**Hand-over note: hotel refurbishment group, after site visit**

They are renewing bathrooms without opening the tiles and want an exposed thermostatic shower column: rain head, handset on a hose, and body jets for legs, back and shoulders. They sell it as a premium room feature. Finish counts for more than the last saving, but tooling must pay back at 5,000 sets a year.

**Fits to**
- Hot left, cold right: G1/2 sockets flush with the tiles, 150 mm apart, up to 10 mm out, 1,100 mm above the shower floor.
- Ceiling at 2,500 mm. Drilled wall holes may be 2 mm off in any direction.
- Hose, handset and rain head connect by G1/2, so the hotel can replace them.

**Use**
- Rain centred at least 400 mm from the wall, spray at least 220 mm across, 1,850 mm clear beneath at any aim. Nothing further than 700 mm from the wall.
- Rain or handset, one at a time; body jets on or off separately. Rain and jets aim at least 10° each way and stay put.
- Temperature stops at 38 °C, within 1 K. Going hotter takes a deliberate second action of at most 10 N. If the cold fails, the hot must shut.

**Supply and duty**
- 1 to 5 bar in use, 10 bar static, hot water to 80 °C.
- Rain of 12 l/min at 3 bar.
- Hard water: staff must be able to clear scale by hand.
- Rooms stand empty for days, so no passage may hold water that never flows.
- Guests pull on things: 100 N downward at the end of the rain arm, and 100 N on the handset holder.
- The working parts of the controls must be changeable from the front, with the column still on the wall.
- One fitter hangs it: the whole set weighs at most 13 kg.

**Design reasoning**

**What the brief works out to**

The static 10 bar acts on everything ahead of the shut-off. The arm pull acts 464 mm from the wall: 100 N × 0.464 m = 46 N m into the top of the column. Long idle spells and hard water decide how the water is led and how it leaves.

**1. Three pieces in one line**

A cast mixer, 254 mm high, stands between a 305 mm lower riser and a 991 mm upper riser. All share a 55 mm wide front with a 4 mm crown. One tube from end to end loses: its front is 34 mm from the wall, while the valves' bores need metal out to 52 mm. Solid brass risers lose too: 1,082 mm² × 1,296 mm is 11.9 kg, nearly the whole allowance. Drawn brass tube with a 2 mm wall weighs about 3 kg.

**2. Dry risers with small tubes inside**

Using the upper riser as the pipe would leave 807 mm² × 991 mm = 0.8 litre standing in it. A 10 × 1 mm copper feed tube holds about 47 ml. Tubes of 8 × 1 mm serve the jets and end at the last one. The feed tube's sideways jog takes up its growth in hot water. The risers are vented and drained, and their seams hold no water. The lower riser's second spigot is blind and only carries. Its socket is 14.5 mm deep for a 14 mm spigot, and the body's core ends 4.5 mm above it: joined to the gallery, it would hold about 1.6 ml for good.

**3. Shut off after mixing**

Two valves then do all the switching. The upper one turns 90° one way for rain and 90° the other for the handset; the lower opens the jets in 90°. Shutting hot and cold separately ahead of the mixer would double the valves. The price is that both supplies meet inside the mixer, so each inlet gets a check valve. At 10 bar its circlip holds 1 N/mm² × 154 mm² = 154 N.

**4. A cast body round sand cores**

Brass CC754S is gravity die cast, with 4 mm behind the galleries. The widest pressurised gallery is 35.5 mm, so its back wall, taken as a clamped strip, sees 1 × 35.5² / (2 × 4²) = 39 MPa. Milling the body from solid would need many crossing drillings and plugs. Cartridges, check valves, seals and connectors are bought, and the body's seats follow them. A plated ABS cover hides the cross arms and unions.

**5. A 38 °C stop that can be set and passed**

A toe on a spring-loaded button meets the end of a window in an acetal ring. Pressing the button 3.5 mm takes the toe inside the ring's wall, and the knob turns 50° further. The spring has 0.5 mm wire, 6 mm outside diameter and three active coils, so about 1.1 N/mm; with 2 mm of preload it ends at 5.5 × 1.1 = 6 N. The spindle has 24 teeth and the ring 36, which together give 5° steps. A 20 to 50 °C cartridge turning 170° moves about 6° per kelvin, so half a step is about 0.4 K.

**6. Arm and rain head**

The arm is drawn brass with a 1.5 mm wall, and carries water. Beyond its root block the pull gives 100 N × 405 mm = 40.5 N m; a 36 × 20 mm box of that wall sees about 39 MPa. Two M5 screws from behind, about 15 mm above the arm's lower edge, share 43 N m / 0.015 m = 2,870 N, or about 100 MPa each.

The head is 300 mm across. Two brass skins of only 1.5 mm would weigh 1.8 kg; two ABS skins of 2.5 mm weigh 0.4 kg. Thirty-five posts tie the face to the shell so that it doesn't bulge off its seal.

**7. Sprays that can be rubbed clean**

Every spray has a silicone mat whose teats stand 1.2 mm through the face. Holes drilled in a hard plate would need a tool or acid to clear. The mat's rim is also the seal, squeezed from 1.5 to 1.25 mm. The rain has 180 nozzles, the handset 60 and each jet 18.

Each jet's face is 3 mm brass, screwed onto its cup to 4 N m. A 0.6 mm sheet would see about 130 MPa per bar, so 1,300 MPa at 10 bar if scale shut its nozzles, and burst. Even if its skirt gave no hold, the 3 mm face sees 1.25 × 1 × 27² / 3² = 101 MPa, or about 160 MPa between its holes, against some 200 MPa at yield.

**8. Balls for aiming**

Head and jets turn on 18 mm brass balls, held between a seat and a rubber ring. An 11 mm neck meets the socket's 15.2 mm mouth at 16°. Fixed jets would suit only one height of guest.

**9. Forgiving wall fixings**

Offset connectors move each inlet 7.5 mm. At top and bottom a lug is clamped by two grub screws in a wall mount's window, with 3 mm of room sideways, 6 mm up or down, and up to 4 mm outward. The window's round corners reduce this when both offsets are large.

Each mount is screwed to the wall through a 6 mm thick tab behind the riser, as a wider mount would show beside the 55 mm column. The holes in the tabs and in the holder plate are 9 mm for a 5 mm screw: 5.5 mm holes would give only 0.25 mm each way, too little when two wall holes stray apart. Pan-head screws and stiff washers, 15 mm across and 2 mm thick, come in the box and aren't drawn.

**Making 5,000 sets**

- Risers and arm: drawn tube, sawn and drilled. One section serves both risers.
- Blocks and wall mounts: milled from brass flat bar, which needs no casting tools.
- Nuts, nipples, spigots, stems, collar, jet cups and jet faces: turned from CW617N bar, with lead-ins for seals.
- Knobs: zinc die castings, with even walls and draft.
- Cover, head, handset and rose: moulded ABS, near 2.5 mm thick; visible shells are plated.
- Mats: pressed silicone.
- Cradle: forged brass, then milled.
- Waterways are silver brazed in the open and leak tested. The risers are soft soldered over them afterwards, which doesn't melt the braze.

**Putting it together**

1. Braze blocks, bosses, tubes and spigots; solder on the risers; braze the arm; polish and plate.
2. Fit inlets, check valves, hose outlet and cartridges to the body; set 38 °C and fit the stop ring; fit the flow knobs.
3. Push both risers onto the body and lock them with grub screws. Screw on the arm from behind, then fit lugs and jets.
4. On site, fit connectors and mounts, hang the column, tighten the unions and clamp the lugs.
5. Fit cover, collar, temperature knob and cap, then head, holder, hose and handset.

**Check against the brief**

- Pipes: met, hot left and cold right, 150 ± 15 mm. Wall holes: met, as each 9 mm hole gives its 5 mm screw (9 − 5) / 2 = 2 mm in any direction, even when two holes stray apart.
- Ceiling: met, top at most 2,226 mm above the floor.
- Rain: met, centred 447 mm out, 246 mm across, at least 2,055 mm clear at full tilt.
- Reach from wall: met, about 610 mm at full tilt with the column clamped 4 mm out.
- G1/2 connections: met.
- Outlet choice: met by the two valves.
- Aim: met, 16° each way. Holding it: to be tested.
- 38 °C within 1 K, and hot shutting when cold fails: to be tested with the cartridge.
- Second action: not yet shown. The spring takes 6 N of the 10 N allowed; the toe's friction on the window's end, with the knob held against the stop, comes on top and must be measured.
- 10 bar static and 80 °C: to be tested. Under four cartridge peg holes the wall is only 2.1 mm.
- 12 l/min at 3 bar: to be tested. Made waterways are 6 mm or wider, but the bought discs uncover only about 0.255 cm² of their inlet port, where water runs at 200 cm³/s / 0.255 cm² = 7.8 m/s. One velocity head there is 0.3 bar, so the losses from inlet to head must be added up before release; if they exceed 3 bar, the diverter needs larger ports.
- Scale: met at the teats. A jet shut by scale stays below yield at 10 bar by the sum in section 7; this is to be proved at 10 bar with the nozzles shut.
- No standing water: met in the column, where the blind socket stays dry; to be tested in the handset's grip. Without cross holes beside its seal, the hose tail would keep about 5 ml standing round it. At 8 l/min water runs at 2.3 m/s in the tail's 8.5 mm bore, and the 30 mm from the cross holes to its end cost about 0.2 kPa. Even with ten velocity heads lost on the way, that drives 0.2 m/s through the four 4 mm holes: 50 mm² × 200 mm/s = 10 ml a second. Dye must show that this sweeps the whole grip.
- Arm pull: to be tested. With the mixer held firmly and the top mount acting as a hinge, half of the 46 N m, 23 N m, reaches the two upper spigots; at their 11 mm lock grooves that is 23,000 / (2 × 109 mm³) = 105 MPa. Brazing softens the spigots, so their remaining yield strength must be established first.
- Holder pull: to be tested. The cradle's lower edge bears on the plastic rose with about 600 N; the pressure under it is still to be worked out.
- Service from the front: met for all three cartridges, as the 28 mm ones pass their 29 mm thread cores and the thermostat unscrews by its 27 mm hexagon. Strainers and check valves need the column taken off. Whether they count as working parts is open and must be asked of the buyer; if so, they must move to where they come out forwards.
- Mass: estimated at 11.8 kg, to be weighed.
- Premium cost: not costed. Tooling payback at 5,000 sets a year: not shown, as it needs tool and piece prices.

design.py (build123d, millimetres) builds the pieces and their assembly, and ends with product, the parts list, where each made piece names the folder of its shop programs. Its other words: bodies: what moves as one, the first standing still; joins: how the copies of a body hold; joints: a tree, each at 0 in the pose drawn; after: joints that move first; holds_by: the pair that keeps a setting, or hand, or load; stops: copies that meet at the end of a range; springs: their two ends; order: each copy with the way it comes from, and how far; show: about six seconds of the product at work; stands: false if it is held, hung or bolted down; mounted: what a wall, door or bench holds; comes_out: pulls right out; slings: cloth or cord fast to two bodies; in_place: wound, tied or threaded where it sits; yearly: how many are made in a year; spec: the ratings, loads, sizes and flows of such a product; turn: leaves its place by turning. Part 1 of 2:

FILE: design.py
"""Exposed thermostatic shower column. Pieces are drawn facing the user: X to the right, Y up, Z out of the wall."""
from math import cos, hypot, radians, sin, tan

from build123d import *


# Standard threads as (major diameter, pitch)
G12, G34 = (20.955, 1.814), (26.441, 1.814)  # G1/2 and G3/4 to ISO 228
M4, M5, M6 = (4, 0.7), (5, 0.8), (6, 1)
M10, M12, M14, M18, M22, M30, M36, M55 = [(d, 1) for d in (10, 12, 14, 18, 22, 30, 36, 55)]
CORD, GLAND_DEPTH, GLAND_WIDTH = 1.5, 1.2, 2.1  # O-ring cord and its groove
LEAD_ANGLE, LEAD_L, LONG_LEAD = 20, 1.1, 1.5  # lead-in of an O-ring's bore to ISO 3601-2; the long one in cast or crowned faces
DRAFT, BRAZE_GAP, SKIN, KEY_PLAY = 1, 0.1, 2.5, 0.06  # SKIN: wall of the mouldings
RIDGE_W, RIDGE_H = 0.6, 0.3  # energy director of an ultrasonic weld, drawn into the face that it melts on

# Column
HEIGHT, WIDTH, FRONT, CROWN, RISER_BACK = 1550, 55, 30, 4, 13
RISER_WALL = 2
MIXER_H, BAR, KNOB_PITCH, JET_HEIGHTS = 432, 254, 91, (46, 629, 929)
LOWER_TOP, UPPER_FOOT = MIXER_H - BAR / 2, MIXER_H + BAR / 2
MOUNT_W, MOUNT_H, MOUNT_INSET = 50, 40, 21
WINDOW_W, WINDOW_H, WINDOW_R, MOUNT_GRUB_Z, MOUNT_SCREWS = 22, 32, 4.5, 7.5, [(-13, 30), (13, 30)]
MOUNT_TAB_W, MOUNT_TAB_L, MOUNT_TAB_T = 46, 20, 6
WALL_HOLE, WASHER_ROOM = 9, 19.5  # a wall screw of 5 may be 2 off in any direction, under a washer of 15 x 2
LUG_W, LUG_H, LUG_T, LUG_SEAT, LUG_SCREW, LUG_SCREW_L, LUG_THREAD = 16, 20, 12, 6, 18, 16, 9.5  # LUG_SCREW: from the column's end
LOCK_WIDTH, LOCK_DEPTH, GRUB_L, SHORT_GRUB = 4.6, 1, 12, 5  # groove for an M4 grub screw
SPIGOT_X, SPIGOT_Z, SOCKET_D, SOCKET_DEPTH = 17, 22.5, 13, 21
SOCKET_MOUTH, MOUTH_DEPTH = 14, 7.5  # lets the seal pass the grub screw's hole
SPIGOT_L, SPIGOT_LOCK, SPIGOT_SEAL, SPIGOT_BORE, TAIL_D, TAIL_L = 14, 4.5, 10, 7, 12, 10
SPIGOT_BLOCK, FOOT_BLOCK, TOP_BLOCK, ARM_SOCKET_FLOOR, VENT_D, SOLDER_HOLE = 20, 30, 60, 18, 5, 10
FEED_D, JET_TUBE_D, TUBE_WALL, TUBE_LAP = 10, 8, 1, 8  # copper tubes in the dry risers
FEED_JOG, JET_JOG = (440, 20, 30), (12.5, 12, 45)  # first straight, radius and angle of the bends
BOSS_D, BOSS_L, BOSS_GLAND, BOSS_THREAD, BOSS_DEPTH, BOSS_PORT, BOSS_STOP = 22, 16, 13.4, 8, 14.2, 11, 6
BLOCK_BACK, TUBE_START = RISER_BACK + RISER_WALL + BRAZE_GAP, SPIGOT_BLOCK - TUBE_LAP
BOSS_FACE = BLOCK_BACK + BOSS_L
JET_SHIFT = (-SPIGOT_X, 0, BOSS_FACE - BOSS_PORT - SPIGOT_Z)  # from a spigot to the line of the bosses

# Mixer body
PARTING, CAST_DRAFT, CAST_WALL = 29, 2, 4
INLET_X, INLET_BOSS, INLET_FACE, INLET_STEP, INLET_SEAT, INLET_THREAD = 75, 30, 26.5, 31.5, 21, 9.5
CROSS_W, CROSS_BACK, CROSS_FRONT, BARREL_D, BARREL_FACE = 23, 27.5, 51, 42, 51.5
STAT_D, STAT_FLOOR, STAT_THREAD, HOT_Z, COLD_Z, PORT = 26, 14, 6, 23, 35, 6.5
STAT_STEPS = [(STAT_D - 2, STAT_FLOOR, 17), (STAT_D - 1, HOT_Z - PORT / 2, 29), (STAT_D, COLD_Z - PORT / 2, 40.2)]  # bore, its foot and its seal
STAT_MOUTHS = [foot for _, foot, _ in STAT_STEPS[1:]] + [BARREL_FACE - STAT_THREAD - 3]
COLLAR_D, COLLAR_FACE = 42, 40
VALVE_BOSS, VALVE_FACE, VALVE_D, VALVE_FLOOR, VALVE_THREAD = 35, 52, 28, 22, 8
VALVE_NUT, NUT_BORE, NUT_PINS = 6, 18.5, 12
VALVE_PORT, PORT_CIRCLE, PEG_D, PEG_L, PEG_X, PEG_Y = 6, 8, 3, 2, 10.5, 2
DIVERTER_PORTS, JET_PORTS = (270, 45, 135), (90, 225)  # angles, the inlet first
HOSE_Y, HOSE_Z, HOSE_FACE, HOSE_THREAD, HOSE_GLAND = 96, 17, 26.4, 7, 17.6
# Cored rooms as (left, right, bottom, top, front)
MIXED_ROOM = [(-12, 12, -24, 24, 12), (-12, 12, 18, 87, 18), (-12, 12, -87, -18, 18), (-23.5, 12, 18, 72, 27), (-23.5, 12, -72, -18, 27)]
JET_ROOM = [(16.5, 23.5, -108, 113, 18), (-23.5, 23.5, -108, -91, 18), (16.5, 23.5, 14, 72, 27), (16.5, 23.5, -72, -14, 27),
            (13, 23.5, 106, 113, 27), (-23.5, -13, -113, -104, 27)]
HEAD_ROOM = [(1, 9, 91, 113, 18), (-23.5, 9, 106, 113, 18), (-23.5, -13, 106, 113, 27)]
HOSE_ROOM = [(-19.5, -2.5, 91, 101, 18)]
DUCT_W, DUCT_FRONT, INLET_CORE, STAT_CORE, CORE_R = 14, 47.5, 13, 21, 1.5
SOCKETS = [(x, side) for side in (1, -1) for x in (-SPIGOT_X, SPIGOT_X)]
BLIND_DEPTH = 14.5  # the last socket only carries the lower riser and stays dry

# Inlets
NIPPLE_Z, NIPPLE_FLANGE, NIPPLE_SEAL, NIPPLE_KEY, CHECK_D, CHECK_L, WASHER_T = 20, 3, 9.5, 10, 14, 13, 2
CHECK_Z, CLIP_GROOVE, CLIP_WIDTH = 2, 14.6, 1.1  # groove to DIN 472 for a bore of 14
UNION_AF, UNION_L, UNION_LIP, UNION_THREAD, OFFSET = 32, 17.5, 2.5, 11.7, 7.5
CRANK_BACK, CRANK_FRONT, WALL_THREAD = 1, 7, 14  # the connector's crank stands in front of the tiles
UNION_Z = NIPPLE_Z + NIPPLE_FLANGE + UNION_LIP - UNION_L

# Cover and knobs
COVER_W, COVER_H, COVER_R, COVER_FRONT, STAT_COLLAR = 208, 59, 19, 54, 9
SCALE_R, SCALE_FROM, SCALE_TO, MARK_W, MARK_DEPTH = 26, 25, 55, 1, 0.3
KNOB_D, KNOB_L, POINTER, CAP_D, BUTTON_D, BUTTON_Z, BUTTON_TOP = 41, 38, 23.5, 13, 8, 29, 24.5
FLOW_KNOB_Z, STAT_KNOB_Z = COLLAR_FACE + 1, COVER_FRONT + STAT_COLLAR + 1
KNOB_WALL, HUB_D, STEM_D, STEM_FLAT, STEM_GRIP, STEM_PLAY = 2.2, 15, 8, 3, 12, 0.06
FLOW_HUB, STAT_HUB, GRUB_Z, HUB_WEB, CAP_T, CAP_PLUG, CAP_L = 17, 9, 23, 3, 1.5, 8.6, 5
CAP_SEAL, CAP_CORD, CAP_SEAL_Z, NOTCH_W, NOTCH_R = 7, 1, -2.5, 3, 9
STROKE, TOE_D, TOE_L, TOE_Z, TOE_R = 3.5, 4, 16, 18.5, 15.6
SPRING_SEAT, SPRING_L, SPRING_D, SPRING_WIRE = 5.8, 7, 6, 0.5
RING_D, RING_BORE, RING_L, RING_WEB, RING_WINDOW, HOT_STOP, COLD_STOP = 34.4, 29.8, 23.5, 3.5, 4.5, 50, -120
SPINDLE_SPLINE, RING_SPLINE, SPLINE_DEPTH = (STEM_D, 24), (15, 36), 0.5  # diameter and teeth; together they set 38 C in steps of 5 degrees of turn
STAT_KEY, STAT_KEY_L = 27, 4  # the cartridge's hexagon
OUTLET_FLANGE, OUTLET_THREAD, OUTLET_KEY, OUTLET_BORE = 1.5, 10.5, 8, 10

# Arm and rain head
ARM_H, ARM_W, ARM_RISE, ARM_BELLY, ARM_END, ARM_CAP, HEAD_Z = 1512, 40, 21, 2, 464, 4, 447
ARM_WALL, ROOT_Z, ROOT_BLOCK, END_BLOCK, ARM_SPIGOT_Y, ARM_SCREW_X, ARM_SCREW_Y = 1.5, 38.5, 20, 28, 6.8, 10, 13
ARM_SCREW_L, ROOT_THREAD, OUTLET_TAIL, OUTLET_LAP, ARM_FLANGE, ARM_NOSE, END_PORT, END_PORT_Y = 35, 12, 14, 6, 1.5, 9.5, 9, 9
SWIVEL_D, SWIVEL_STEP_D, SWIVEL_TOP, SWIVEL_STEP = 28, 23, 20.5, 4.5
HEAD_D, HEAD_RIM, HEAD_DROP, HEAD_TILT, HEAD_TILT_AXIS = 300, 10, 54, 5, -45
HEAD_RINGS = [(3 + 15 * k, 5 * k) for k in range(1, 9)]  # radius and count of nozzles
HEAD_DOME, HEAD_MAT, HEAD_WELD, HEAD_POSTS = 25, 266, 272, [(40.5, 5), (70.5, 10), (100.5, 20)]
HEAD_SKIRT, HEAD_FACE_PLAY = 1.3, 0.5
HEAD_HUB, HEAD_SOCKET, HEAD_RIBS, RIB_T, RIB_FOOT = 20.4, 15, 10, 1.2, 7
BALL_H = ARM_H - ARM_BELLY - ARM_FLANGE - SWIVEL_TOP
BALL_D, NECK_D, STEM_BORE, STEM_KEY, MOUTH_D, MOUTH_Z, SEAT_Z = 18, 11, 6.2, 6, 15.2, -6.5, -3
SWING = 16  # degrees until the neck of a ball meets the mouth of its nut
HEAD_STEM, JET_STEM = (14, 20, 46), (10.5, 15.5, 22)  # where neck, collar and thread end
MAT_T, TEAT_D, TEAT_PROUD, NOZZLE_D, SQUEEZE = 1.5, 3.6, 1.2, 1, 0.25
POST_D, POST_H, TIE_D, TIE_BORE = 5.5, MAT_T - SQUEEZE, 7.5, 3.5  # a face's posts pass through its mat and are welded to the ties of the shell

# Body jets, from the middle of the ball
JET_D, JET_SHOULDER, JET_FACE, JET_RINGS = 58, 8.25, 18.5, [(10, 6), (22, 12)]
JET_Z = BOSS_FACE + JET_STEM[1]
JET_FACE_T, JET_CHAMBER, JET_SEAT, JET_NUT_D, JET_THREAD, JET_COLLAR = 3, 9.7, 5.7, 25, 7.2, 15

# Handset, holder and hose
HOLDER_X, HOLDER_H, ROSE, ROSE_R, ROSE_T = 252, 1005, 61, 21, 10.5
CRADLE_W, CRADLE_TOP, CRADLE_T, CRADLE_END, CRADLE_Z, CRADLE_SLOT, LEAN = 34, 6, 14, 58, 43, 16.5, 16
PLATE_W, PLATE_L, PLATE_T, PLATE_SCREWS, HOLDER_STUDS = 30, 52, 8, 18, [(-7.5, 0), (7.5, 0)]
STUD_D, STUD_L, STUD_THREAD, STUD_GROOVE, STUD_KEY = 8, 11, 8, 6.5, 3
HANDSET_L, HANDSET_W, GRIP_W, NECK_Y, SHOULDER_Y, FOOT_Y, FERRULE = 261, 54, 24, 118, 152, 1, 8
FACE_W, FACE_L, FACE_Y, FACE_Z, FACE_GRID = 47, 108, 202, 6.5, (8.5, 7.8, 5, 12)
TAIL_SEAT, TAIL_WALL, TAIL_HEX, TAIL_HEX_END, TAIL_TUBE, TAIL_NECK = 14.5, 6, 17, 6.5, 13, 11
TAIL_RIB, TAIL_FORK, HANDSET_RIB, TONGUE_INSET, TONGUE_W, TONGUE_H = 37, 42, 2, 1.3, 1.1, 1.5
CONE_TOP, CONE_FOOT, CONE_L, CONE_ABOVE, HOSE_D, HOSE_BORE = 23.5, 19, 31, 13, 15, 8.5
ELBOW_X, ELBOW_DROP, FERRULE_END = -48, 23, 36
HOSE_PATH = [(253, 890, 27), (257, 750, 28), (256, 620, 34), (242, 493, 38), (213, 394, 42), (163, 299, 46), (96, 231, 50), (21, 192, 52),
             (-60, 183, 52), (-135, 208, 46), (-191, 267, 38), (-213, 350, 30), (-193, 425, 24), (-143, 483, 19)]

CUT, UP, DOWN, LEFT, RIGHT, OUT, INTO = Mode.SUBTRACT, (0, 1, 0), (0, -1, 0), (-1, 0, 0), (1, 0, 0), (0, 0, 1), (0, 0, -1)


def toward(point, way):
    return Plane(point, z_dir=way)


def polar(r, angle):
    return r * cos(radians(angle)), r * sin(radians(angle))


def rod(d, z0, z1, at=Plane.XY, mode=Mode.ADD):
    with Locations(at.offset((z0 + z1) / 2)):
        Cylinder(d / 2, abs(z1 - z0), mode=mode)


def bore(d, z0, z1, at=Plane.XY):
    rod(d, z0, z1, at, CUT)


def turned(*corners, mode=Mode.ADD):
    """A round feature through corners (diameter, z)."""
    with BuildSketch(Plane.XZ) as half:
        Polygon(*[(d / 2, z) for d, z in corners], align=None)
    revolve(half.sketch, Axis.Z, mode=mode)


def groove(root, z, width):
    turned((root, z - width / 2), (root + 12, z - width / 2), (root + 12, z + width / 2), (root, z + width / 2), mode=CUT)


def lead_in(d, at, length=LEAD_L):
    """Eases an O-ring into the bore that begins at this plane."""
    with Locations(at.offset(length / 2)):
        Cone(d / 2 + length * tan(radians(LEAD_ANGLE)), d / 2, length, mode=CUT)


def rim(d, z):
    return [e for e in edges().filter_by(GeomType.CIRCLE) if abs(2 * e.radius - d) + abs(e.arc_center.Z - z) < 0.01]


def male(thread, shoulder, tip):
    """An outside thread with its relief and lead chamfer."""
    (d, pitch), way = thread, 1 if tip > shoulder else -1
    root, relief = round(d - 1.4 * pitch, 1), round(1.5 * pitch, 1)
    rod(root, shoulder, tip)
    rod(d, shoulder + way * relief, tip)
    chamfer(rim(d, tip), 0.6 * pitch)


def tapped(thread, depth, at, run_out=2):
    """An inside thread, and its core hole so many pitches further."""
    bore(thread[0], 0, depth, at)
    bore(thread[0] - thread[1], 0, depth + run_out * thread[1], at)


def hexagon(across, z0, z1, mode=Mode.ADD, taper=0):
    with BuildSketch(Plane.XY.offset(z0)) as plan:
        RegularPolygon(across / 2, 6, major_radius=False)
    extrude(plan.sketch, z1 - z0, taper=taper, mode=mode)


def key_hole(key, z0, z1):
    hexagon(key + KEY_PLAY, z0, z1, CUT)


def serration(d, teeth, play=0.0):
    with BuildSketch() as section:
        Polygon(*[polar(d / 2 + play - SPLINE_DEPTH * (k % 2), 180 * k / teeth) for k in range(2 * teeth)], align=None)
    return section.sketch


def countersink(head, at):
    with Locations(at.offset(head / 4)):
        Cone(head / 2, 0, head / 2, mode=CUT)


def ring_spots(rings, start=0):
    return [polar(r, start + 360 * k / count) for r, count in rings for k in range(count)]


# Column

def column_section(inset=0.0, back=RISER_BACK, lean=0.0):
    """Flat back and crowned front, lying in XZ so that it is extruded along Y."""
    radius = (WIDTH**2 / 4 + CROWN**2) / (2 * CROWN)
    with BuildSketch(Plane.XZ) as section:
        half = WIDTH / 2 - inset
        Polygon((lean - half, back + inset), (half - lean, back + inset), (half, PARTING), (half, 40), (-half, 40), (-half, PARTING), align=None)
        with Locations((0, FRONT + CROWN - radius)):
            Circle(radius - inset, mode=Mode.INTERSECT)
        corners = section.vertices().sort_by(Axis.Y)
        fillet(corners.filter_by(lambda v: abs(v.X) > 1 and abs(v.Y - PARTING) > 0.001), 0.6 if inset else 1.2)
    return section.sketch


def riser(foot, top, lug, vents):
    """A dry tube. Each boss is soldered through a hole in its back, and the vents let it be rinsed and drained."""
    with BuildPart() as p:
        extrude(column_section() - column_section(RISER_WALL), top - foot, dir=UP)
        jets = [h - foot for h in JET_HEIGHTS if foot < h < top]
        for y in jets:
            bore(JET_COLLAR + 0.5, 0, 4, toward((0, y, FRONT + CROWN), INTO))
        for y, d in [(lug, 5.5), *[(y, SOLDER_HOLE) for y in jets], *[(y, VENT_D) for y in vents]]:
            bore(d, 0, RISER_WALL, toward((0, y, RISER_BACK), OUT))
    return p.part


UPPER_L = HEIGHT - UPPER_FOOT
LOWER_VENTS, UPPER_VENTS = [LOWER_TOP - SPIGOT_BLOCK - 3], [SPIGOT_BLOCK + 3, UPPER_L - TOP_BLOCK - 3]


def make_lower_riser():
    return riser(0, LOWER_TOP, LUG_SCREW, LOWER_VENTS)


def make_upper_riser():
    arm = ARM_H - UPPER_FOOT
    with BuildPart() as p:
        add(riser(UPPER_FOOT, HEIGHT, UPPER_L - LUG_SCREW, UPPER_VENTS))
        bore(SOCKET_MOUTH + 0.5, 0, 4, toward((0, arm + ARM_SPIGOT_Y, FRONT + CROWN), INTO))
        for x in (-ARM_SCREW_X, ARM_SCREW_X):
            seat = toward((x, arm + ARM_SCREW_Y, RISER_BACK), OUT)
            bore(5.5, 0, FRONT, seat)
            countersink(11.2, seat)
    return p.part


def block(length):
    extrude(column_section(RISER_WALL + BRAZE_GAP), length, dir=UP)


def tube_socket(d, lap, depth, at):
    """A tube's seat, and the waterway that leads on from its shoulder."""
    bore(d + BRAZE_GAP, 0, lap, at)
    bore(d - 2 * TUBE_WALL, 0, depth, at)


UPPER_TUBES, LOWER_TUBES = {-SPIGOT_X: FEED_D, SPIGOT_X: JET_TUBE_D}, {SPIGOT_X: JET_TUBE_D}


def spigot_block(tubes):
    with BuildPart() as p:
        block(SPIGOT_BLOCK)
        for x in (-SPIGOT_X, SPIGOT_X):
            bore(TAIL_D + BRAZE_GAP, 0, TAIL_L + 0.5, toward((x, 0, SPIGOT_Z), UP))
        for x, d in tubes.items():
            tube_socket(d, TUBE_LAP, SPIGOT_BLOCK - TAIL_L, toward((x, SPIGOT_BLOCK, SPIGOT_Z), DOWN))
    return p.part


def make_spigot_block():
    return spigot_block(UPPER_TUBES)


def make_lower_spigot_block():  # its second spigot is blind and only carries the riser
    return spigot_block(LOWER_TUBES)


def make_foot_block():
    with BuildPart() as p:
        block(FOOT_BLOCK)
        tapped(M5, LUG_THREAD, toward((0, LUG_SCREW, BLOCK_BACK), OUT), run_out=3)
        bore(VENT_D, 0, FOOT_BLOCK, toward((SPIGOT_X, 0, SPIGOT_Z), UP))  # drains the riser
    return p.part


def make_top_block():
    arm = ARM_H - HEIGHT + TOP_BLOCK
    with BuildPart() as p:
        block(TOP_BLOCK)
        tube_socket(FEED_D, TUBE_LAP, arm + ARM_SPIGOT_Y, toward((0, 0, SPIGOT_Z), UP))
        mouth = toward((0, arm + ARM_SPIGOT_Y, FRONT + CROWN - RISER_WALL), INTO)
        bore(SOCKET_D, 0, mouth.origin.Z - ARM_SOCKET_FLOOR, mouth)
        lead_in(SOCKET_D, mouth, LONG_LEAD)
        tapped(M5, LUG_THREAD, toward((0, TOP_BLOCK - LUG_SCREW, BLOCK_BACK), OUT), run_out=3)
        for x in (-ARM_SCREW_X, ARM_SCREW_X):
            seat = toward((x, arm + ARM_SCREW_Y, RISER_BACK), OUT)
            bore(5.5, 0, FRONT, seat)
            countersink(11.2, seat)
    return p.part


def jogged_tube(d, length, shift, first, radius, angle):
    """A tube along Z that steps aside along X."""
    start = first + radius * tan(radians(angle / 2))
    with BuildPart() as p:
        with BuildLine():
            FilletPolyline((0, 0, 0), (0, 0, start), (shift, 0, start + shift / tan(radians(angle))), (shift, 0, length), radius=radius)
        with BuildSketch():
            Circle(d / 2)
            Circle(d / 2 - TUBE_WALL, mode=CUT)
        sweep()
    return p.part


FEED_TUBE = (FEED_D, UPPER_L - TOP_BLOCK + TUBE_LAP - TUBE_START, SPIGOT_X, *FEED_JOG)
UPPER_JET_TUBE = (JET_TUBE_D, JET_HEIGHTS[1] - BOSS_STOP - UPPER_FOOT - TUBE_START, hypot(*JET_SHIFT), *JET_JOG)
LOWER_JET_TUBE = (JET_TUBE_D, LOWER_TOP - TUBE_START - JET_HEIGHTS[0] - BOSS_STOP, hypot(*JET_SHIFT), *JET_JOG)
LINK_L = JET_HEIGHTS[2] - JET_HEIGHTS[1] - 2 * BOSS_STOP


def make_feed_tube():  # its jog also takes up its growth in hot water
    return jogged_tube(*FEED_TUBE)


def make_upper_jet_tube():
    return jogged_tube(*UPPER_JET_TUBE)


def make_lower_jet_tube():
    return jogged_tube(*LOWER_JET_TUBE)


def make_link_tube():
    return sleeve(JET_TUBE_D, JET_TUBE_D - 2 * TUBE_WALL, 0, LINK_L)


def make_spigot():
    nose = SOCKET_D - 0.1
    with BuildPart() as p:
        rod(TAIL_D, -TAIL_L, 0)
        rod(nose, 0, SPIGOT_L)
        rod(SOCKET_MOUTH - 0.1, 0, SPIGOT_LOCK)
        chamfer(rim(nose, SPIGOT_L) + rim(TAIL_D, -TAIL_L), 0.5)
        groove(SOCKET_D - 2 * LOCK_DEPTH, SPIGOT_LOCK, LOCK_WIDTH)
        groove(SOCKET_D - 2 * GLAND_DEPTH, SPIGOT_SEAL, GLAND_WIDTH)
        bore(SPIGOT_BORE, -TAIL_L, SPIGOT_L)
    return p.part

def boss(*sides):
    """Takes a jet's stem, and a tube from each of these sides."""
    with BuildPart() as p:
        rod(BOSS_D, -BOSS_L, 0)
        bore(BOSS_GLAND, -GLAND_DEPTH, 0)
        bore(M10[0], -BOSS_THREAD, 0)
        bore(M10[0] - M10[1], -BOSS_DEPTH, 0)
        for side in sides:
            tube_socket(JET_TUBE_D, BOSS_D / 2 - BOSS_STOP, BOSS_D / 2, toward((0, side * BOSS_D / 2, -BOSS_PORT), (0, -side, 0)))
    return p.part


def make_jet_boss():
    return boss(-1)


def make_tee_boss():
    return boss(-1, 1)


def make_stud():  # tightened on its shoulder to 2 N m
    with BuildPart() as p:
        rod(STUD_D - 0.1, 0, STUD_L)
        chamfer(rim(STUD_D - 0.1, STUD_L), 0.5)
        groove(STUD_D - 2 * LOCK_DEPTH, STUD_GROOVE, LOCK_WIDTH)
        male(M6, 0, -STUD_THREAD)
        bore(STUD_KEY + 0.1, STUD_L - 4, STUD_L)
        key_hole(STUD_KEY, STUD_L - 3, STUD_L)
    return p.part

def make_wall_lug():
    with BuildPart() as p:
        Box(LUG_W, LUG_H, LUG_T, align=(Align.CENTER, Align.CENTER, Align.MIN))
        with Locations((0, MOUNT_INSET - LUG_SCREW, LUG_T)):
            CounterBoreHole(2.75, 4.75, LUG_T - LUG_SEAT)
    return p.part


def make_wall_mount():
    """Two grub screws clamp the lug anywhere in the window: 3 to each side, 6 up or down and up to 4 further out."""
    with BuildPart() as p:
        Box(MOUNT_W, MOUNT_H, RISER_BACK, align=(Align.CENTER, Align.CENTER, Align.MIN))
        fillet(p.edges().filter_by(Axis.Y), 1)
        with BuildSketch():
            RectangleRounded(WINDOW_W, WINDOW_H, WINDOW_R)
        extrude(amount=RISER_BACK, mode=CUT)
        with Locations((0, MOUNT_H / 2, 0)):  # a tab for the wall screws, hidden behind the riser
            Box(MOUNT_TAB_W, MOUNT_TAB_L, MOUNT_TAB_T, align=(Align.CENTER, Align.MIN, Align.MIN))
        with Locations(MOUNT_SCREWS):
            bore(WALL_HOLE, 0, MOUNT_TAB_T)
        bore(M4[0], -MOUNT_W / 2, MOUNT_W / 2, toward((0, 0, MOUNT_GRUB_Z), RIGHT))
    return p.part


# Mixer

def body_outside(stock=0.0):
    """The casting, with so much stock on the faces that are machined."""
    with BuildPart() as p:
        extrude(column_section(back=0, lean=PARTING * sin(radians(DRAFT))), BAR / 2 + 2 * stock, dir=UP, both=True)
        inlets = [(-INLET_X, 0), (INLET_X, 0)]
        with BuildSketch(Plane.XY.offset(PARTING), mode=Mode.PRIVATE) as cross:
            Rectangle(2 * INLET_X, CROSS_W)
        with BuildSketch(Plane.XY.offset(PARTING), mode=Mode.PRIVATE) as bosses:
            with Locations(inlets):
                Circle(INLET_BOSS / 2)
        for plan, end in ((cross, CROSS_FRONT), (cross, CROSS_BACK), (bosses, CROSS_FRONT), (bosses, INLET_FACE)):
            extrude(plan.sketch, end - PARTING, taper=CAST_DRAFT)
        towers = [(0, BARREL_D, BARREL_FACE + stock)]
        for y in (-KNOB_PITCH, KNOB_PITCH):
            towers += [(y, COLLAR_D, COLLAR_FACE), (y, VALVE_BOSS + 1, VALVE_FACE + stock)]
        for y, d, face in towers:
            with BuildSketch(Plane((0, y, PARTING))):
                Circle(d / 2)
            extrude(amount=face - PARTING, taper=CAST_DRAFT)
    return p.part


def body_rooms():
    """The waterways that the sand cores leave."""
    with BuildPart() as p:
        for left, right, bottom, top, front in MIXED_ROOM + JET_ROOM + HEAD_ROOM + HOSE_ROOM:
            with Locations((left, bottom, CAST_WALL)):
                room = Box(right - left, top - bottom, front - CAST_WALL, align=Align.MIN, mode=Mode.PRIVATE)
            add(room.fillet(CORE_R, room.edges()))
        low, high, wall = COLD_Z - PORT / 2, COLD_Z + PORT / 2, STAT_D / 2 + CAST_WALL
        step, floor = INLET_X - INLET_CORE - 1, INLET_STEP + INLET_THREAD
        duct = [(step, low), (step, floor), (INLET_X, floor), (INLET_X, DUCT_FRONT), (wall + PORT, DUCT_FRONT), (wall, high)]
        cold = duct + [(0, high), (0, low)]
        hot = duct + [(wall, HOT_Z + PORT / 2), (0, HOT_Z + PORT / 2), (0, HOT_Z - PORT / 2), (wall + PORT, HOT_Z - PORT / 2), (wall + PORT, low)]
        for side, outline in ((1, cold), (-1, hot)):
            with BuildPart():
                with BuildSketch(Plane.XZ.offset(-DUCT_W / 2)):
                    Polygon(*[(side * x, z) for x, z in outline], align=None)
                extrude(amount=DUCT_W, dir=DOWN)
                fillet(edges(), CORE_R)
            rod(INLET_CORE, INLET_FACE, DUCT_FRONT, Plane((side * INLET_X, 0, 0)))
        rod(STAT_CORE, CAST_WALL + 4, BARREL_FACE)
    return p.part


def peg_spots(ports):
    return [(x, polar(PEG_Y, ports[0])[1]) for x in (-PEG_X, PEG_X)]


def make_mixer_body():
    with BuildPart() as p:
        add(body_outside())
        add(body_rooms(), mode=CUT)
        for (d, foot, _), mouth in zip(STAT_STEPS, STAT_MOUTHS):
            bore(d, foot, BARREL_FACE)
            lead_in(d, toward((0, 0, mouth), INTO))
        tapped(M30, STAT_THREAD + 1.5, toward((0, 0, BARREL_FACE), INTO), run_out=1.5)
        for y, ports in ((KNOB_PITCH, DIVERTER_PORTS), (-KNOB_PITCH, JET_PORTS)):
            bore(VALVE_D, VALVE_FLOOR, VALVE_FACE, Plane((0, y, 0)))
            tapped(M30, VALVE_THREAD, toward((0, y, VALVE_FACE), INTO))
            floor = Plane((0, y, VALVE_FLOOR))
            with Locations(floor), Locations([polar(PORT_CIRCLE, a) for a in ports]):
                bore(VALVE_PORT, -CAST_WALL - 1, 0)
            with Locations(floor), Locations(peg_spots(ports)):
                bore(PEG_D + 0.1, -PEG_L - 0.5, 0)
        for x in (-INLET_X, INLET_X):
            bore(INLET_SEAT, INLET_FACE, INLET_STEP, Plane((x, 0, 0)))
            lead_in(INLET_SEAT, Plane((x, 0, INLET_FACE)), LONG_LEAD)
            tapped(M18, INLET_THREAD, toward((x, 0, INLET_STEP), OUT), run_out=3)
        for x, side in SOCKETS:
            end = toward((x, side * BAR / 2, SPIGOT_Z), (0, -side, 0))
            bore(SOCKET_D, 0, BLIND_DEPTH if (x, side) == SOCKETS[-1] else SOCKET_DEPTH, end)
            bore(SOCKET_MOUTH, 0, MOUTH_DEPTH, end)
            lead_in(SOCKET_D, end.offset(MOUTH_DEPTH))
            bore(M4[0], 0, SPIGOT_Z, Plane((x, side * (BAR / 2 - SPIGOT_LOCK), 0)))
        outlet = toward((-HOSE_FACE, HOSE_Y, HOSE_Z), RIGHT)
        bore(23, -2, 0, outlet)
        bore(HOSE_GLAND, 0, GLAND_DEPTH, outlet)
        tapped(M14, HOSE_THREAD + 1.5, outlet, run_out=1.5)
    return p.part


def make_inlet_nipple():
    step = INLET_STEP - NIPPLE_Z
    with BuildPart() as p:
        rod(24, 0, NIPPLE_FLANGE)
        rod(INLET_SEAT - 0.1, NIPPLE_FLANGE, step)
        groove(INLET_SEAT - 2 * GLAND_DEPTH, NIPPLE_SEAL, GLAND_WIDTH)
        male(M18, step, step + INLET_THREAD - 1.5)
        bore(CHECK_D, 0, CHECK_Z + CHECK_L)
        bore(CLIP_GROOVE, CHECK_Z - CLIP_WIDTH, CHECK_Z)
        bore(NIPPLE_KEY + 0.3, 0, step + INLET_THREAD)
        key_hole(NIPPLE_KEY, CHECK_Z + CHECK_L, step + INLET_THREAD)
    return p.part


def make_union_nut():  # G3/4
    with BuildPart() as p:
        hexagon(UNION_AF, 0, UNION_L)
        turned((0, 0), (UNION_AF - 1, 0), (UNION_AF + 5, 1.7), (UNION_AF + 5, UNION_L - 1.7), (UNION_AF - 1, UNION_L), (0, UNION_L), mode=Mode.INTERSECT)
        bore(G34[0], 0, UNION_THREAD)
        bore(round(G34[0] - G34[1], 2), 0, UNION_L - UNION_LIP)
        bore(INLET_SEAT + 0.3, 0, UNION_L)
    return p.part


def make_cartridge_nut():
    with BuildPart() as p:
        rod(M30[0], 0, VALVE_NUT)
        chamfer(rim(M30[0], 0) + rim(M30[0], VALVE_NUT), 0.6)
        bore(NUT_BORE, 0, VALVE_NUT)
        with PolarLocations(NUT_PINS, 2, 90):
            bore(3, 0, VALVE_NUT)  # for a pin spanner
    return p.part


def make_hose_outlet():  # G1/2 for the hose
    with BuildPart() as p:
        rod(22, 0, OUTLET_FLANGE)
        male(M14, 0, -HOSE_THREAD)
        male(G12, OUTLET_FLANGE, OUTLET_FLANGE + OUTLET_THREAD)
        bore(OUTLET_KEY + 0.3, -HOSE_THREAD, OUTLET_FLANGE + OUTLET_THREAD)
        key_hole(OUTLET_KEY, OUTLET_FLANGE, OUTLET_FLANGE + OUTLET_THREAD)
    return p.part


def cover_form(inset):
    with BuildPart() as p:
        with BuildSketch(Plane.XY.offset(0.5)):
            RectangleRounded(COVER_W + 2 - 2 * inset, COVER_H + 2 - 2 * inset, COVER_R + 1 - inset)
        extrude(amount=COVER_FRONT - 0.5 - inset, taper=DRAFT)
        fillet(p.edges().group_by(Axis.Z)[-1], 1.2)
    return p.part


def cover_notch():
    return extrude(column_section(-0.6, back=-1, lean=-0.5), COVER_H, dir=UP, both=True, mode=Mode.PRIVATE)


def make_cover():
    with BuildPart() as p:
        add(cover_form(0))
        add(cover_form(SKIN), mode=CUT)
        add(cover_notch(), mode=CUT)
        bore(M36[0] + 0.6, 0, COVER_FRONT)
        with BuildSketch(Plane.XY.offset(COVER_FRONT)):  # the scale: a tick at 38 C between the hot and the cold arc
            for side in (1, -1):
                SlotArc(Edge.make_three_point_arc(*[polar(SCALE_R, 90 + side * a) for a in (SCALE_FROM, (SCALE_FROM + SCALE_TO) / 2, SCALE_TO)]), MARK_W)
            with Locations((0, SCALE_R - 1)):
                Rectangle(MARK_W, 4)
        extrude(amount=-MARK_DEPTH, mode=CUT)
    return p.part


def make_collar():  # hand tight; it and the cover pass over the stop ring, which stays as it was set
    with BuildPart() as p:
        rod(COLLAR_D, 0, STAT_COLLAR)
        chamfer(rim(COLLAR_D, STAT_COLLAR) + rim(COLLAR_D, 0), 0.5)
        bore(M36[0], 0, STAT_COLLAR)
    return p.part


def knob_room():
    with BuildPart() as p:
        with BuildSketch():
            Circle(KNOB_D / 2 - KNOB_WALL)
        extrude(amount=KNOB_L - KNOB_WALL, taper=DRAFT)
        fillet(p.edges().group_by(Axis.Z)[-1], 0.8)
    return p.part


def knob(hub, pilot):
    """A cup with a pointer rib below and a hub that begins so far inside it."""
    with BuildPart() as p:
        with BuildSketch() as plan:
            Circle(KNOB_D / 2)
            Polygon((0, 0), polar(KNOB_D / 2, 241), (0, -POINTER), polar(KNOB_D / 2, 299), align=None)
            fillet(plan.vertices().sort_by(Axis.Y)[0], 2.5)
        extrude(amount=KNOB_L, taper=0.7)
        fillet(p.edges().group_by(Axis.Z)[-1], 0.6)
        add(knob_room(), mode=CUT)
        with BuildSketch(Plane.XY.offset(KNOB_L - 1)):
            Circle(HUB_D / 2 + 0.3)
        extrude(amount=hub + 1 - KNOB_L, taper=DRAFT)
        fillet(p.edges().filter_by_position(Axis.Z, KNOB_L - KNOB_WALL, KNOB_L - 2).sort_by(SortBy.LENGTH)[0], 0.8)
        with BuildSketch(Plane.XY.offset(hub)):
            add(pilot)
        extrude(amount=STEM_GRIP, taper=DRAFT, mode=CUT)
    return p.part


def stem_section(play=0.0):
    with BuildSketch() as section:
        Circle(STEM_D / 2 + play)
        split(bisect_by=Plane.XZ.offset(STEM_FLAT + play), keep=Keep.BOTTOM)
    return section.sketch


def stem_socket(hub, section):
    extrude(Pos(0, 0, hub) * section, STEM_GRIP, dir=OUT, mode=CUT)


def flow_knob_casting():
    with BuildPart() as p:
        add(knob(FLOW_HUB, stem_section(-0.1)))
        with BuildSketch(Plane((0, -9.3, KNOB_L - 1))):
            RectangleRounded(8, 9, 2)  # metal for the grub screw
        extrude(amount=FLOW_HUB + 1 - KNOB_L, taper=DRAFT)
        turned((0, FLOW_HUB), (5.2, FLOW_HUB), (4.4, KNOB_L - KNOB_WALL), (0, KNOB_L - KNOB_WALL), mode=CUT)
    return p.part


def make_flow_knob():
    with BuildPart() as p:
        add(flow_knob_casting())
        stem_socket(FLOW_HUB, stem_section(STEM_PLAY))
        below = toward((0, 0, GRUB_Z), DOWN)
        bore(M4[0], 0, STEM_FLAT + GRUB_L, below)
        bore(4.5, STEM_FLAT + GRUB_L, POINTER, below)
    return p.part


SCREW_SEAT, CAP_SEAT = STAT_HUB + STEM_GRIP + HUB_WEB, KNOB_L - CAP_T


def temperature_knob_casting():
    with BuildSketch() as pilot:
        Circle(STEM_D / 2 - SPLINE_DEPTH)
    with BuildPart() as p:
        add(knob(STAT_HUB, pilot.sketch))
        with BuildSketch(Plane((0, 11, KNOB_L - 1))):
            with GridLocations(TOE_D + 4.5, 0, 2, 1):
                Rectangle(4.2, 14.8)  # cheeks that guide the button and its toe
        extrude(amount=BUTTON_Z - BUTTON_D / 2 - KNOB_L - 0.3, taper=0.6)
        bore(4.5, STAT_HUB, KNOB_L)
        turned((0, SCREW_SEAT), (CAP_PLUG - 1, SCREW_SEAT), (CAP_PLUG - 0.4, KNOB_L), (0, KNOB_L), mode=CUT)
        bore(CAP_D, CAP_SEAT, KNOB_L)
        lead_in(CAP_PLUG - 0.6, toward((0, 0, CAP_SEAT), INTO), 2)
        with BuildSketch(Plane.YZ):  # a notch to prise the cap out
            Polygon((-NOTCH_R, KNOB_L), (0.5 - CAP_D / 2, CAP_SEAT), (0.5 - CAP_D / 2, KNOB_L), align=None)
        extrude(amount=NOTCH_W / 2, both=True, mode=CUT)
    return p.part


def make_temperature_knob():
    with BuildPart() as p:
        add(temperature_knob_casting())
        stem_socket(STAT_HUB, serration(*SPINDLE_SPLINE, STEM_PLAY))
        bore(CAP_PLUG, SCREW_SEAT, KNOB_L)
        bore(BUTTON_D + 0.1, SPRING_SEAT, KNOB_D, toward((0, 0, BUTTON_Z), UP))
    return p.part


def make_knob_cap():  # pushed in by thumb on an O-ring; its rim is bevelled below for a blade
    with BuildPart() as p:
        rod(CAP_D - 0.4, 0, CAP_T)
        rod(CAP_PLUG - 0.1, -CAP_L, 0)
        chamfer(rim(CAP_D - 0.4, CAP_T) + rim(CAP_PLUG - 0.1, -CAP_L), 0.3)
        chamfer(rim(CAP_D - 0.4, 0), 0.8)
        groove(CAP_SEAL, CAP_SEAL_Z, 1.5 * CAP_CORD)
    return p.part


def make_button():
    with BuildPart() as p:
        rod(BUTTON_D, SPRING_SEAT + STROKE, BUTTON_TOP)
        chamfer(rim(BUTTON_D, BUTTON_TOP), 0.6)
        bore(SPRING_D + 0.4, SPRING_SEAT, SPRING_SEAT + SPRING_L)
        bore(TOE_D - 0.025, -BUTTON_D, BUTTON_D, toward((0, 0, TOE_R), UP))  # the pressed pin is also shut in at both ends
    return p.part


def make_stop_ring():
    """The toe runs in a window whose end stops it at 38 C. Pressed, it passes inside the wall as far as the hot rib."""
    toe = TOE_D / 2 + 0.1
    with BuildPart() as p:
        turned((0, 0), (RING_D, 0), (RING_D - 0.6, RING_L), (RING_BORE, RING_L), (RING_BORE - 0.5, RING_WEB), (21.4, RING_WEB), (21, STAT_HUB), (0, STAT_HUB))
        loft([serration(*RING_SPLINE, 0.02), Pos(0, 0, STAT_HUB) * serration(*RING_SPLINE, 0.17)], ruled=True, mode=CUT)
        for angle, x in ((HOT_STOP, -toe - 2), (COLD_STOP, toe + 1.5)):
            with BuildSketch(Plane.XY.offset(RING_L).rotated((0, 0, angle))):
                with Locations((x, 12.8)):
                    Rectangle(4, 4.6)
            extrude(amount=1 - RING_L, taper=-0.6)
        cold = [Vector(toe, y).rotate(Axis.Z, COLD_STOP) for y in (0, RING_D)]
        with BuildSketch(Plane.XY.offset(RING_L - RING_WINDOW)):
            Polygon((-toe, 0), *cold, (2 * RING_D, RING_D), (-toe, RING_D), align=None)
        extrude(amount=RING_WINDOW, taper=-0.6, mode=CUT)
    return p.part


# Arm and rain head

def arm_section(inset=0.0):
    with BuildSketch() as section:
        with BuildLine():
            belly = ThreePointArc((-ARM_W / 2 - 0.4, 0), (0, -ARM_BELLY), (ARM_W / 2 + 0.4, 0))
            roof = ThreePointArc((ARM_W / 2 - 3.5, ARM_RISE - 3), (0, ARM_RISE), (3.5 - ARM_W / 2, ARM_RISE - 3))
            Line(belly @ 1, roof @ 0)
            Line(roof @ 1, belly @ 0)
        make_face()
        fillet(section.vertices().group_by(Axis.Y)[-1], 10)
        fillet(section.vertices().group_by(Axis.Y)[0], 2.2)
        if inset:
            offset(amount=-inset)
    return section.sketch


def make_arm():
    with BuildPart() as p:
        extrude(Pos(0, 0, FRONT) * (arm_section() - arm_section(ARM_WALL)), ARM_END - ARM_CAP - FRONT, dir=OUT)
        extrude(column_section(), ARM_W, dir=UP, both=True, mode=CUT)
        bore(OUTLET_TAIL + BRAZE_GAP, 0, ARM_BELLY + 2, toward((0, -ARM_BELLY, HEAD_Z), UP))
    return p.part


def make_root_block():
    with BuildPart() as p:
        extrude(arm_section(ARM_WALL + BRAZE_GAP), ROOT_BLOCK, dir=OUT)
        bore(TAIL_D + BRAZE_GAP, 0, ROOT_BLOCK, Plane((0, ARM_SPIGOT_Y, 0)))
        for x in (-ARM_SCREW_X, ARM_SCREW_X):
            tapped(M5, ROOT_THREAD, Plane((x, ARM_SCREW_Y, 0)), run_out=3)
    return p.part


def make_end_block():
    outlet = HEAD_Z - ARM_END + ARM_CAP
    with BuildPart() as p:
        extrude(arm_section(), ARM_CAP, dir=OUT)
        fillet(p.edges().group_by(Axis.Z)[-1], 1)
        extrude(arm_section(ARM_WALL + BRAZE_GAP), END_BLOCK, dir=INTO)
        bore(END_PORT, -END_BLOCK, outlet, Plane((0, END_PORT_Y, 0)))
        bore(OUTLET_TAIL + BRAZE_GAP, -ARM_BELLY, END_PORT_Y + END_PORT / 2 + 0.5, toward((0, 0, outlet), UP))
    return p.part


def make_arm_outlet():  # G1/2 for the swivel
    with BuildPart() as p:
        rod(OUTLET_TAIL, -OUTLET_LAP, 0)
        chamfer(rim(OUTLET_TAIL, -OUTLET_LAP), 0.5)
        rod(25, 0, ARM_FLANGE)  # the swivel nut is tightened against it
        male(G12, ARM_FLANGE, ARM_FLANGE + ARM_NOSE)
        bore(OUTLET_BORE, -OUTLET_LAP, ARM_FLANGE + ARM_NOSE)
    return p.part

def ball_stem(socket, thread, neck, collar, end):
    with BuildPart() as p:
        Sphere(BALL_D / 2)
        bore(BALL_D, 8.2, BALL_D)
        turned((0, 0), (NECK_D, 0), (NECK_D, (socket - NECK_D) / 2 - neck), (socket - 0.1, -neck), (socket - 0.1, -collar), (0, -collar))
        male(thread, -collar, -end)
        bore(STEM_BORE, -end, BALL_D)
        key_hole(STEM_KEY, 1, BALL_D)
    return p.part


def make_head_stem():
    with BuildPart() as p:
        add(ball_stem(HEAD_SOCKET, M12, *HEAD_STEM))
        groove(HEAD_SOCKET - 2 * GLAND_DEPTH, 2.5 - HEAD_STEM[1], GLAND_WIDTH)
    return p.part


def make_jet_stem():  # tightened on its shoulder to 4 N m, ten times the ball's friction
    return ball_stem(JET_COLLAR, M10, *JET_STEM)


def ball_seat(thread, top, depth):
    bore(thread[0], top - depth, top)
    bore(round(thread[0] - thread[1], 2), SEAT_Z, top)
    bore(MOUTH_D, MOUTH_Z, top)
    Sphere(BALL_D / 2 + 0.02, mode=CUT)

def make_swivel_nut():  # G1/2
    with BuildPart() as p:
        rod(SWIVEL_D, SWIVEL_STEP, SWIVEL_TOP)
        rod(SWIVEL_STEP_D, MOUTH_Z, SWIVEL_STEP)
        chamfer(rim(SWIVEL_D, SWIVEL_TOP) + rim(SWIVEL_D, SWIVEL_STEP), 0.6)
        chamfer(rim(SWIVEL_STEP_D, MOUTH_Z), 2)
        ball_seat(G12, SWIVEL_TOP, OUTLET_THREAD + 2)
    return p.part


def make_swivel_seal():  # free shape; outlet and ball squeeze it by a fifth
    top = SWIVEL_TOP - ARM_NOSE + 0.6
    with BuildPart() as p:
        turned((18.8, top), (13, top), (13, 6), (17, 2), (18.8, 2))
    return p.part


def post():
    """Stands on a spray face at z = 0, cored so that the face doesn't sink, with its energy director on top."""
    ridge = (POST_D + TIE_BORE) / 2
    with BuildPart() as p:
        turned((TIE_BORE, 0), (POST_D, 0), (POST_D, POST_H), (ridge + RIDGE_W, POST_H), (ridge, POST_H + RIDGE_H), (ridge - RIDGE_W, POST_H), (TIE_BORE, POST_H))
    return p.part


def tie(tip, root):
    """A cored boss from a shell's inner face at root to the post at tip; its rim squeezes the mat round the post."""
    sunk, lean = root + (1 if root > tip else -1), abs(root - tip) * tan(radians(1.2 * DRAFT))
    with BuildPart() as p:
        turned((TIE_BORE, tip), (TIE_D, tip), (TIE_D + lean + 0.1, sunk), (0, sunk), (0, root), (TIE_BORE - lean, root))
    return p.part


def inner_face(room, x, y, way):
    """The level at which a shell's room ends, from its open side along way."""
    return room.find_intersection_points(Axis((x, y, 0), way))[-1][0].Z


HEAD_NOZZLES, HEAD_POST_SPOTS = ring_spots(HEAD_RINGS, 145), ring_spots(HEAD_POSTS)


def head_form(inset):
    with BuildPart() as p:
        turned((0, 0), (HEAD_D - 2 * inset, 0), (HEAD_D - 2 * inset - 0.4, HEAD_RIM - inset), (30, HEAD_DOME - inset), (0, HEAD_DOME - inset))
        fillet(rim(HEAD_D - 2 * inset - 0.4, HEAD_RIM - inset), 1)
    return p.part


HUB_TOP, HUB_SEAT = HEAD_DROP - HEAD_STEM[0], HEAD_DROP - HEAD_STEM[1]


def head_moulding():
    mat, seal, room = SKIN + POST_H, HEAD_MAT / 2 - 1.5, head_form(SKIN)
    with BuildPart() as rib:  # leads a pull at the rim into the hub
        with BuildSketch(Plane.YZ.offset(HEAD_SOCKET / 2)):
            half = [(RIB_T / 2, RIB_FOOT), (RIB_T / 2 + 0.2, HEAD_DOME)]
            Polygon(*half, *[(-y, z) for y, z in reversed(half)], align=None)
        extrude(amount=seal - HEAD_SOCKET / 2)
        add(head_form(SKIN / 2), mode=Mode.INTERSECT)
    with BuildPart() as p:
        add(head_form(0))
        add(room, mode=CUT)
        for d, foot in ((2 * seal, mat), (HEAD_WELD, SKIN)):  # one ring presses the mat's rim, the other is welded to the face beside it
            turned((d - 2, foot), (d + 2, foot), (d + 2.2, HEAD_RIM), (d - 2.2, HEAD_RIM))
        bore(HEAD_D - 2 * HEAD_SKIRT, 0, SKIN)
        with PolarLocations(0, HEAD_RIBS, 90 / HEAD_RIBS):
            add(rib.part)
        for r, count in HEAD_POSTS:
            boss = tie(mat, inner_face(room, r, 0, OUT))
            with PolarLocations(r, count):
                add(boss)
        turned((0, RIB_FOOT), (HEAD_HUB - 0.6, RIB_FOOT), (HEAD_HUB, HEAD_DOME - 1), (HEAD_HUB - 0.4, HUB_TOP), (0, HUB_TOP))
        bore(HEAD_SOCKET, HUB_SEAT, HUB_TOP)
        lead_in(HEAD_SOCKET, toward((0, 0, HUB_TOP), INTO))
        bore(M12[0] - M12[1], RIB_FOOT, HUB_SEAT)
    return p.part


def make_head_shell():
    with BuildPart() as p:
        add(head_moulding())
        bore(M12[0], RIB_FOOT, HUB_SEAT)
    return p.part


def make_head_face():
    """Welded on a ring and on every post; pins on the inner posts centre it, and its rim has room to shrink."""
    one = post()
    with BuildPart() as p:
        rod(HEAD_D - 2 * (HEAD_SKIRT + HEAD_FACE_PLAY), 0, SKIN)
        turned((HEAD_WELD - RIDGE_W, SKIN), (HEAD_WELD + RIDGE_W, SKIN), (HEAD_WELD, SKIN + RIDGE_H))
        with Locations(HEAD_NOZZLES):
            bore(TEAT_D + 0.2, 0, SKIN)
        with Locations(Plane.XY.offset(SKIN)), Locations(HEAD_POST_SPOTS):
            add(one)
        with PolarLocations(*HEAD_POSTS[0]):
            rod(TIE_BORE + 0.2, SKIN, SKIN + POST_H)
            rod(TIE_BORE - 0.2, SKIN, SKIN + POST_H + 2.5)
    return p.part


def teats(spots, face):
    """Teats below a mat that lies on z = 0, through a face of that thickness."""
    tip = -face - TEAT_PROUD
    with BuildPart() as one:
        rod(TEAT_D, tip, 0)
        fillet(rim(TEAT_D, tip), 0.9)
    with BuildPart() as way:
        turned((0, tip), (NOZZLE_D, tip), (2 * NOZZLE_D, MAT_T), (0, MAT_T))
    with Locations(spots):
        add(one.part)
        add(way.part, mode=CUT)


def make_head_mat():
    with BuildPart() as p:
        rod(HEAD_MAT, 0, MAT_T)
        teats(HEAD_NOZZLES, SKIN)
        with Locations(HEAD_POST_SPOTS):
            bore(POST_D, 0, MAT_T)
    return p.part


# Body jets

JET_NOZZLES, JET_MAT_Z = ring_spots(JET_RINGS), JET_FACE - JET_FACE_T
JET_LIP = JET_MAT_Z - MAT_T + SQUEEZE


def make_jet_nut():  # knurled, and tightened against the cup's shoulder
    with BuildPart() as p:
        rod(JET_NUT_D, MOUTH_Z, JET_SEAT)
        chamfer(rim(JET_NUT_D, MOUTH_Z), 2.5)
        ball_seat(M22, JET_SEAT, JET_THREAD)
    return p.part


def make_jet_cup():
    with BuildPart() as p:
        turned((0, JET_SEAT), (JET_NUT_D, JET_SEAT), (JET_D - 2, JET_SHOULDER - 1.25), (JET_D, JET_SHOULDER - 0.25), (JET_D, JET_SHOULDER), (0, JET_SHOULDER))
        male(M55, JET_SHOULDER, JET_LIP)
        male(M22, JET_SEAT, 0)
        turned((0, JET_LIP), (49, JET_LIP), (48, JET_CHAMBER), (0, JET_CHAMBER), mode=CUT)
        bore(18.6, 0, JET_SEAT)
        bore(MOUTH_D, 0, JET_LIP)
    return p.part


def make_jet_face():  # tightened on the cup's shoulder to 4 N m, which also sets the mat's squeeze
    with BuildPart() as p:
        rod(JET_D, JET_SHOULDER, JET_FACE)
        fillet(rim(JET_D, JET_FACE), 1.8)
        tapped(M55, JET_LIP - JET_SHOULDER, Plane.XY.offset(JET_SHOULDER), run_out=JET_MAT_Z - JET_LIP)
        with Locations(JET_NOZZLES):
            bore(TEAT_D + 0.2, JET_MAT_Z, JET_FACE)
    return p.part


def make_jet_mat():
    with BuildPart() as p:
        rod(M55[0] - M55[1] - 0.6, 0, MAT_T)
        teats(JET_NOZZLES, JET_FACE_T)
    return p.part


# Handset and holder

def handset_plan(inset=0.0):
    with BuildSketch() as plan:
        half = [(GRIP_W / 2, FOOT_Y), (GRIP_W / 2 + 0.5, NECK_Y), (HANDSET_W / 2, SHOULDER_Y), (HANDSET_W / 2, HANDSET_L)]
        Polygon(*half, *[(-x, y) for x, y in reversed(half)], align=None)
        for y, radius in ((NECK_Y, 70), (SHOULDER_Y, 40), (HANDSET_L, 18)):
            fillet(plan.vertices().filter_by_position(Axis.Y, y, y), radius)
        if inset:
            offset(amount=-inset)
    return plan.sketch


def handset_half(side, inset=0.0):
    """The front (side 1) or back (side -1) of the handset, from the seam on z = 0."""
    with BuildPart() as p:
        extrude(handset_plan(inset), 20, dir=(0, 0, side), taper=DRAFT)
        with BuildSketch(Plane.YZ):
            with BuildLine():
                if side > 0:
                    crest = FilletPolyline((0, 11.5 - inset), (NECK_Y, FACE_Z - inset), (HANDSET_L + 5, FACE_Z - inset), radius=600)
                else:
                    crest = ThreePointArc((0, inset - 11.5), (NECK_Y, inset - 17), (HANDSET_L + 5, inset - 10))
                Polyline(crest @ 1, (HANDSET_L + 5, 25 * side), (0, 25 * side), crest @ 0)
            make_face()
        extrude(amount=HANDSET_W, both=True, mode=CUT)
        crest = p.edges().filter_by(lambda e: min(side * v.Z for v in e.vertices()) > 1 and e.center().Y > FOOT_Y + inset + 1)
        crest = crest.filter_by(lambda e: abs(e.center().X) > 1 or e.center().Y > HANDSET_L - 5)
        fillet(crest, (6 if side > 0 else 9) - inset)
    return p.part


def between(shape, y0, y1):
    """So much of a shape's length, with draft at the two ends."""
    with BuildPart() as p:
        with BuildSketch(Plane.YZ):
            Polygon((y0, 0), (y0 + 0.5, -25), (y1 - 0.5, -25), (y1, 0), (y1 - 0.5, 25), (y0 + 0.5, 25), align=None)
        extrude(amount=HANDSET_W, both=True)
        add(shape, mode=Mode.INTERSECT)
    return p.part


def handset_lip(inset, width, start):
    with BuildPart() as p:
        extrude(handset_plan(inset) - handset_plan(inset + width), TONGUE_H, dir=INTO)
    return between(p.part, start, HANDSET_L + 1)


def ridge(plan, z):
    """An energy director that hangs from the level z, along the outline of a plan."""
    path = Pos(0, 0, z) * plan.wire()
    with BuildPart() as p:
        with BuildSketch(Plane(path @ 0.01, x_dir=INTO, z_dir=path % 0.01)):
            Polygon((0, -RIDGE_W / 2), (RIDGE_H, 0), (0, RIDGE_W / 2), align=None)
        sweep(path=path, transition=Transition.RIGHT)
    return p.part


def face_plan(inset=0.0):
    with BuildSketch() as plan:
        with Locations((0, FACE_Y)):
            RectangleRounded(FACE_W - 2 * inset, FACE_L - 2 * inset, 14 - inset)
    return plan.sketch


HANDSET_NOZZLES = [(0.9 * x, FACE_Y + y - 0.03 * y) if abs(x) > 16 and abs(y) > 42 else (x, FACE_Y + y)
                   for x, y, _ in (tuple(spot.position) for spot in GridLocations(*FACE_GRID))]
